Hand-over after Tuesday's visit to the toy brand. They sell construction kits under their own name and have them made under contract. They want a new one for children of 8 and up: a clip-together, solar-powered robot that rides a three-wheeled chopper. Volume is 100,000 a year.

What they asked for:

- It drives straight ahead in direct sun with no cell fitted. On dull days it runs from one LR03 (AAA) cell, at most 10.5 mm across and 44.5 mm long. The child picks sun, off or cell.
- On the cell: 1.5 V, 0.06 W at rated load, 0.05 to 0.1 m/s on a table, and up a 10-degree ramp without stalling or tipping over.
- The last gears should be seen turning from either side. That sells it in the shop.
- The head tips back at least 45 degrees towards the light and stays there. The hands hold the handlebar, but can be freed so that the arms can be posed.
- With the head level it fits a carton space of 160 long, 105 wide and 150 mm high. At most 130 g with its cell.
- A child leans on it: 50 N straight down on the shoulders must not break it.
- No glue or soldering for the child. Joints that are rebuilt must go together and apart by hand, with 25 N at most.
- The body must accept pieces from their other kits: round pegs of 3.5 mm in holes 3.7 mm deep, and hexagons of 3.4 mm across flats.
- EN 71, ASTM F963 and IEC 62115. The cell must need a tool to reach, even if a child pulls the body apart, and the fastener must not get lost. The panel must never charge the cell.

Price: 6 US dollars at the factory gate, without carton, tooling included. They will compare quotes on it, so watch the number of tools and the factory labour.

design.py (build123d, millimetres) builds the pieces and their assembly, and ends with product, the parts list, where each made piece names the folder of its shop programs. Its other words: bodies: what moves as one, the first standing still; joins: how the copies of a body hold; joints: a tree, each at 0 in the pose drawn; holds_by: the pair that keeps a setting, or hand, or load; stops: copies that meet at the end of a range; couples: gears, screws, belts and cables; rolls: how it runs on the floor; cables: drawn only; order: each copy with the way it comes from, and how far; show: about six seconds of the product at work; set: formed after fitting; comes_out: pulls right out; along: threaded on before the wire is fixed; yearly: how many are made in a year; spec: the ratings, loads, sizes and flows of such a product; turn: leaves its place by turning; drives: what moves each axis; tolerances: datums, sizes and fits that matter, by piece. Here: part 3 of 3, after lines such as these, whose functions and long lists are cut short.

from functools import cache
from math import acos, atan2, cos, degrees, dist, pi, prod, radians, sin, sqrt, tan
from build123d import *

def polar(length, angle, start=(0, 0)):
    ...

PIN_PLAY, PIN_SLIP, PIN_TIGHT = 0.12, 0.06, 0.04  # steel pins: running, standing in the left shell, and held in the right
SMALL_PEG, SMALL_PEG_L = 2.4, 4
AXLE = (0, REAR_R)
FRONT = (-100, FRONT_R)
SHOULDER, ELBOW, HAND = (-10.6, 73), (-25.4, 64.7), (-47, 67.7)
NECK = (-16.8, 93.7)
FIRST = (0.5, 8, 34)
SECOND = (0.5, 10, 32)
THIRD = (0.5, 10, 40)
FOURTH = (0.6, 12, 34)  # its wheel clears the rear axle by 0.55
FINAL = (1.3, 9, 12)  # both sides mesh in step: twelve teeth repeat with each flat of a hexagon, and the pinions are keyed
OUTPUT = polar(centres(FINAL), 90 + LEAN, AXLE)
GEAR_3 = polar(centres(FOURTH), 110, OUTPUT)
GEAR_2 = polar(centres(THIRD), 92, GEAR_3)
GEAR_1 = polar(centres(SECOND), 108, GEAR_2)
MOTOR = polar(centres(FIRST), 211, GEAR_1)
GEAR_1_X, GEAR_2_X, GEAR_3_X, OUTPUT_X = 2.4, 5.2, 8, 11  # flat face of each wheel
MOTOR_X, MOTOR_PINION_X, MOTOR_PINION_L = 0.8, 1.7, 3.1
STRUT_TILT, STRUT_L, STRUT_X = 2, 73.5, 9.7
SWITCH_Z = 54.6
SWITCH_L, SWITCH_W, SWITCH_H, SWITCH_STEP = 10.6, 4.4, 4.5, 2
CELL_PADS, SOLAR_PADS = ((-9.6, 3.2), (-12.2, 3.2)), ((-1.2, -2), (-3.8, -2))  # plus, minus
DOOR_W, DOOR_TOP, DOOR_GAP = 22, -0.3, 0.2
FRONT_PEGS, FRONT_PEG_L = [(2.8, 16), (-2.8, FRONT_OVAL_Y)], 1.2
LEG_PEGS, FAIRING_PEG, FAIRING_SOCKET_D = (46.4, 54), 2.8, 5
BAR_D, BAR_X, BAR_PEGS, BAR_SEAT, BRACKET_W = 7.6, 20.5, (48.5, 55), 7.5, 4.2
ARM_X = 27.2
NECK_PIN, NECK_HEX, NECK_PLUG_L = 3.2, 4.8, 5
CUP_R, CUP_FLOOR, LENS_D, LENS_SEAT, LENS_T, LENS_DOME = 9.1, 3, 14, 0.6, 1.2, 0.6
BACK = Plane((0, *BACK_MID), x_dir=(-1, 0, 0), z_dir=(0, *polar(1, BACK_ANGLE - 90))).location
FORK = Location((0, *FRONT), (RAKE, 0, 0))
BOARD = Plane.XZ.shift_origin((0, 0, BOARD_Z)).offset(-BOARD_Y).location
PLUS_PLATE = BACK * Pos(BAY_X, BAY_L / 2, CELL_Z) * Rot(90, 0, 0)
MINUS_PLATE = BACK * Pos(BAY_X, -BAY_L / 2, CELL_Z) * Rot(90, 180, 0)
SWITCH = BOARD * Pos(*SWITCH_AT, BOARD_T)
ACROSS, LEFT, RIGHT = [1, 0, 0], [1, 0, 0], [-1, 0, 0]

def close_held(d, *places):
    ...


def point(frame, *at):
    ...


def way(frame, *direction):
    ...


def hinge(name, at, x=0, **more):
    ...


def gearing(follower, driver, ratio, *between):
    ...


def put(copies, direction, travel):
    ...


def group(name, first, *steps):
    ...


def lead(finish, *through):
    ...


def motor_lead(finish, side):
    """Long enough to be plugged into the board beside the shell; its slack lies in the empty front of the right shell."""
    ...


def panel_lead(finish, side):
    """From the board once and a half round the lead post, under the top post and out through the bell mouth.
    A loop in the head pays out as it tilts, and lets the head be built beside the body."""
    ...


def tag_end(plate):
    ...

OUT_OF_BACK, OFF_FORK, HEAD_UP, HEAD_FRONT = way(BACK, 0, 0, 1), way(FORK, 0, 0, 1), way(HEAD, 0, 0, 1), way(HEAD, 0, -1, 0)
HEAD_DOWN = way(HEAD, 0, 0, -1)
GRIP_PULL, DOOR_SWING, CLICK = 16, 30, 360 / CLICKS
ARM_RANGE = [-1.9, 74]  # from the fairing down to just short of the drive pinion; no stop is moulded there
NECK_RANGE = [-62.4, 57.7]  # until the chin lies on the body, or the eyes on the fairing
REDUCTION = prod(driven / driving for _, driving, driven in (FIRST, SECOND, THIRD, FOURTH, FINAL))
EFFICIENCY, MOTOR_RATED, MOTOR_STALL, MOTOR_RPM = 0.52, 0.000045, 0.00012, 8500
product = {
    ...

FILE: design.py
    "bodies": {
        "frame": ["Right shell-1"],
        "rear axle": ["Rear axle-1", "Left wheel gear-1", "Right wheel gear-1", "Rear wheel-1", "Rear wheel-2", "Hub cap-1", "Hub cap-2"],
        "output": ["Output shaft-1", "Output gear-1", "Drive pinion-1", "Drive pinion-2"],
        "third gear": ["Third gear-1"],
        "second gear": ["Second gear-1", "Steel pin-2"],
        "first gear": ["First gear-1"],
        "rotor": ["Motor shaft-1", "Motor pinion-1"],
        "front wheel": ["Front wheel half-1", "Front wheel half-2"],
        "head": ["Neck-1", "Lower head-1", "Upper head-1", "Solar panel-1", "Solar cells-1", "Foam pad-1", "Panel socket-1", "Plug-2",
                 "Eye cup-1", "Eye cup-2", "Eye lens-1", "Eye lens-2", "Brow-1"],
        "switch": ["Switch lever-1"],
        "left shoulder": ["Left arm-1"],
        "right shoulder": ["Right arm-1"],
        "left grip": ["Grip-1"],
        "right grip": ["Grip-2"],
    },
    "joins": [
        *[[a, b, "press"] for a, b in [
            ("Left shell-1", "Right shell-1"), ("Motor can-1", "Right shell-1"), ("Motor pinion-1", "Motor shaft-1"),
            ("Steel pin-1", "Right shell-1"), ("Steel pin-3", "Right shell-1"), ("Second gear-1", "Steel pin-2"),
            ("Plug-1", "Socket-1"), ("Plug-2", "Panel socket-1"),  # the plugs hold by their contacts and a friction latch
            ("Output gear-1", "Output shaft-1"), ("Drive pinion-1", "Output shaft-1"), ("Drive pinion-2", "Output shaft-1"),
            *[(copy, "Rear axle-1") for copy in ("Left wheel gear-1", "Right wheel gear-1", "Rear wheel-1", "Rear wheel-2", "Hub cap-1", "Hub cap-2")],
            ("Strut-1", "Left shell-1"), ("Strut-1", "Right shell-1"), ("Front wheel half-1", "Front wheel half-2"),
            *[(copy, "Front axle-1") for copy in ("Strut-1", "Left fork leg-1", "Right fork leg-1", "Axle cap-1", "Axle cap-2")],
            *[(copy, "Fairing-1") for copy in ("Left fork leg-1", "Right fork leg-1", "Handlebar-1")],
            ("Shoulder pin-1", "Left shell-1"), ("Shoulder pin-2", "Right shell-1"), ("Neck pin-1", "Left shell-1"),
            *[(copy, "Lower head-1") for copy in ("Neck-1", "Upper head-1", "Eye lens-1", "Eye lens-2", "Brow-1")]]],
        *[[copy, "Switch board-1", "solder"] for copy in ("Switch body-1", "Socket-1", "Fuse-1")],
        ["Panel socket-1", "Solar panel-1", "solder"],
        ["Contact spring-1", "Contact plate-2", "solder"],
        ["Foam pad-1", "Solar panel-1", "glue"],
        ["Solar cells-1", "Solar panel-1", "glue"],  # potted in the panel's epoxy by its maker
    ],
    "joints": [
        hinge("rear axle", AXLE), hinge("output", OUTPUT), hinge("third gear", GEAR_3, GEAR_3_X), hinge("second gear", GEAR_2, GEAR_2_X),
        hinge("first gear", GEAR_1, GEAR_1_X), hinge("rotor", MOTOR, MOTOR_X), hinge("front wheel", FRONT),
        hinge("head", NECK, range=NECK_RANGE, holds_by=["Neck pin-1", "Neck-1"]),  # the neck's jaws click into the pin's flutes, every 30 degrees
        # solar as drawn, then off, then battery
        {"name": "switch", "type": "slide", "on": "frame", "moves": "switch", "at": point(SWITCH, 0, 0, SWITCH_H), "axis": ACROSS, "range": [-2 * SWITCH_STEP, 0]},
        # a hand is free, and its arm can be posed, once its grip is unplugged
        *[{"name": f"{name} grip", "type": "slide", "on": "frame", "moves": f"{name} grip", "at": [side * BAR_X, *HAND], "axis": [side, 0, 0],
           "range": [0, GRIP_PULL], "comes_out": True, "holds_by": [f"Grip-{k}", "Handlebar-1"]} for k, name, side in ((1, "left", 1), (2, "right", -1))],
        *[hinge(f"{name} shoulder", SHOULDER, side * ARM_X, range=ARM_RANGE, after={f"{name} grip": GRIP_PULL},
                holds_by=[f"Shoulder pin-{k}", f"{name.title()} arm-1"]) for k, name, side in ((1, "left", 1), (2, "right", -1))],
    ],
    "stops": [
        {"joint": "head", "at": NECK_RANGE[0], "between": ["Lower head-1", "Left shell-1"]},
        {"joint": "head", "at": NECK_RANGE[1], "between": ["Eye lens-1", "Fairing-1"]},
        *[{"joint": f"{name} shoulder", "at": ARM_RANGE[0], "between": [f"{name.title()} arm-1", "Fairing-1"]} for name in ("left", "right")],
        *[{"joint": "switch", "at": end, "between": ["Switch lever-1", "Switch body-1"]} for end in (-2 * SWITCH_STEP, 0)],
        *[{"joint": f"{name} grip", "at": 0, "between": [f"Grip-{k}", "Handlebar-1"]} for k, name in ((1, "left"), (2, "right"))],
    ],
    "couples": [
        gearing("output", "rear axle", FINAL[2] / FINAL[1], "Drive pinion-1", "Left wheel gear-1"),
        gearing("output", "rear axle", FINAL[2] / FINAL[1], "Drive pinion-2", "Right wheel gear-1"),
        gearing("third gear", "output", FOURTH[2] / FOURTH[1], "Third gear-1", "Output gear-1"),
        gearing("second gear", "third gear", THIRD[2] / THIRD[1], "Second gear-1", "Third gear-1"),
        gearing("first gear", "second gear", SECOND[2] / SECOND[1], "First gear-1", "Second gear-1"),
        gearing("rotor", "first gear", FIRST[2] / FIRST[1], "Motor pinion-1", "First gear-1"),
    ],
    "drives": [{"joint": "rear axle", "by": ["Motor can-1", "Motor shaft-1"], "rated": round(MOTOR_RATED * REDUCTION * EFFICIENCY, 4),
                "peak": round(MOTOR_STALL * REDUCTION * EFFICIENCY, 3), "speed": round(MOTOR_RPM * 6 / REDUCTION)}],
    "rolls": {"along": [0, -1, 0], "driven_by": "rear axle",
              "wheels": [["rear axle", "Rear wheel-1", "Rear wheel-2"], ["front wheel", "Front wheel half-1", "Front wheel half-2"]]},
    # Rails: solar, 2 V and 80 mA, from the panel through plug 2; battery, 1.5 V from one AAA cell, through a resettable fuse on the board.
    # The slide switch (0.3 A) gives the motor one rail or none, with "off" between them, and is the only stop.
    # The motor hangs on plug 1, and takes 105 mA at most, stalled on a fresh cell. There are no sensors.
    "cables": [
        motor_lead("red", 1), motor_lead("black", -1), panel_lead("red", 1), panel_lead("black", -1),
        lead("red", tag_end(PLUS_PLATE), ("frame", [-6.5, -13.8, 73], [-0.2, -0.2, -1]),
             ("frame", [-7, -14.4, 67], [0, 0.1, -1]), ("frame", [CELL_PADS[0][0] + 0.6, -14, 58], [-0.1, -0.1, -1]),
             ("frame", point(BOARD, *CELL_PADS[0], 0), [0, -1, 0])),
        lead("black", tag_end(MINUS_PLATE), ("frame", [-9, -1.2, 42], [-0.6, -0.4, 1]),
             ("frame", [-13, -4.5, 50], [0, -0.6, 1]), ("frame", [-13, -11, SWITCH_Z], [0.1, -1, 0]), ("frame", point(BOARD, *CELL_PADS[1], 0), [0, -1, 0])),
    ],
    "order": [
        {"put": ["Right shell-1"]},
        group("motor", ["Motor can-1", "Motor shaft-1"], put("Motor pinion-1", LEFT, 6)),
        put("@motor", LEFT, 30),
        group("board", "Switch board-1", put(["Switch body-1", "Switch lever-1"], [0, -1, 0], 6), put("Fuse-1", [0, -1, 0], 6),
              put("Socket-1", [0, 1, 0], 6), put("Plug-1", [0, 1, 0], 8)),
        group("minus contact", "Contact plate-2", put("Contact spring-1", way(MINUS_PLATE, 0, 0, 1), 5)),
        group("holder", "Battery holder-1", put("Contact plate-1", OUT_OF_BACK, 20), put("@minus contact", OUT_OF_BACK, 20)),
        # the cell's leads are soldered to the bent tags and to the board at the bench; board and holder then go in together, one in each hand
        put(["@board", "@holder"], LEFT, 30),
        put(["Steel pin-1", "Steel pin-3"], LEFT, 40),
        put(["Gear sleeve-1", "Gear sleeve-2"], LEFT, 32),
        put("First gear-1", LEFT, 20),
        group("second gear", "Steel pin-2", put("Second gear-1", LEFT, 16)),
        put("@second gear", LEFT, 40),
        put("Third gear-1", LEFT, 15),
        group("output", "Output shaft-1", put("Output gear-1", LEFT, 18)),
        put("@output", LEFT, 48),
        put("Left shell-1", LEFT, 32),  # after greasing, and with the panel's leads hitched round their post
        put("Rear axle-1", LEFT, 70),
        put("Left wheel gear-1", LEFT, 28), put("Right wheel gear-1", RIGHT, 28),
        put("Drive pinion-1", LEFT, 28), put("Drive pinion-2", RIGHT, 28),
        put("Rear wheel-1", LEFT, 12), put("Rear wheel-2", RIGHT, 12),
        put("Hub cap-1", LEFT, 8), put("Hub cap-2", RIGHT, 8),
        put("Strut-1", [0, *polar(-1, STRUT_TILT)], 12),
        group("front wheel", "Front wheel half-2", put("Front wheel half-1", LEFT, 6)),
        put("@front wheel", [0, -1, 0], 35),
        put("Front axle-1", LEFT, 36),
        put("Left fork leg-1", LEFT, 10), put("Right fork leg-1", RIGHT, 10),
        put("Axle cap-1", LEFT, 8), put("Axle cap-2", RIGHT, 8),
        put("Left arm-1", LEFT, 10), put("Right arm-1", RIGHT, 10),
        put("Shoulder pin-1", LEFT, 20), put("Shoulder pin-2", RIGHT, 20),
        group("fairing", "Fairing-1", put("Handlebar-1", way(FORK, 0, 0, -1), 12)),
        put("@fairing", OFF_FORK, 20),
        put("Grip-1", LEFT, 18), put("Grip-2", RIGHT, 18),
        put("Neck-1", [0, 0, 1], 12),
        put("Neck pin-1", LEFT, 16),
        # the head is built on its roof, so that the panel lies in its pocket; the plug is first threaded through the hole in the lower head
        group("panel", ["Solar panel-1", "Solar cells-1"], put(["Foam pad-1", "Panel socket-1"], HEAD_DOWN, 6), put("Plug-2", LEFT, 24)),
        group("head", "Upper head-1", put("@panel", HEAD_DOWN, 18), put("Lower head-1", HEAD_DOWN, 26),
              put(["Eye cup-1", "Eye cup-2"], HEAD_FRONT, 6), put("Eye lens-1", HEAD_FRONT, 7), put("Eye lens-2", HEAD_FRONT, 7), put("Brow-1", HEAD_UP, 14)),
        put("@head", HEAD_UP, 10),
        put("Cell-1", OUT_OF_BACK, 16),
        {**put("Battery door-1", way(BACK, -sin(radians(DOOR_SWING)), 0, cos(radians(DOOR_SWING))), 12),
         "turn": {"at": point(BACK, DOOR_W / 2, 0, DOOR_TOP), "axis": way(BACK, 0, 1, 0), "angle": DOOR_SWING}},
        put("Door screw-1", OUT_OF_BACK, 10),
    ],
    "show": [
        {"move": {"rear axle": 520}, "seconds": 2, "steady": True},
        {"move": {"head": -CLICK, "switch": -2 * SWITCH_STEP}, "seconds": 0.7},
        {"move": {"rear axle": 860, "head": CLICK}, "seconds": 1.3, "steady": True},
        {"move": {"switch": -SWITCH_STEP, "head": 0, "left grip": GRIP_PULL, "right grip": GRIP_PULL}, "seconds": 0.5},
        {"move": {"left shoulder": 45, "right shoulder": 45}, "seconds": 0.6},
        {"move": {"left shoulder": 0, "right shoulder": 0}, "seconds": 0.6},
        {"move": {"left grip": 0, "right grip": 0}, "seconds": 0.4},
    ],
    # the sizes that set the neck's clicks, and the pegs with the shortest grip, are held closer than the rest
    "tolerances": {"Neck": close_held(NECK_PIN + PIN_PLAY, (0, 0, 0)), "Neck pin": close_held(NECK_PIN, (0, 0, 0)),
                   "Eye lens": close_held(FAIRING_PEG, (0, 0, LENS_SEAT - CUP_FLOOR)),
                   "Front wheel half": close_held(SMALL_PEG, *[(*at, -FRONT_PEG_L / 2) for at in FRONT_PEGS])},
    "spec": {"grams": 97, "volts": 1.5, "watts": 0.06},
}
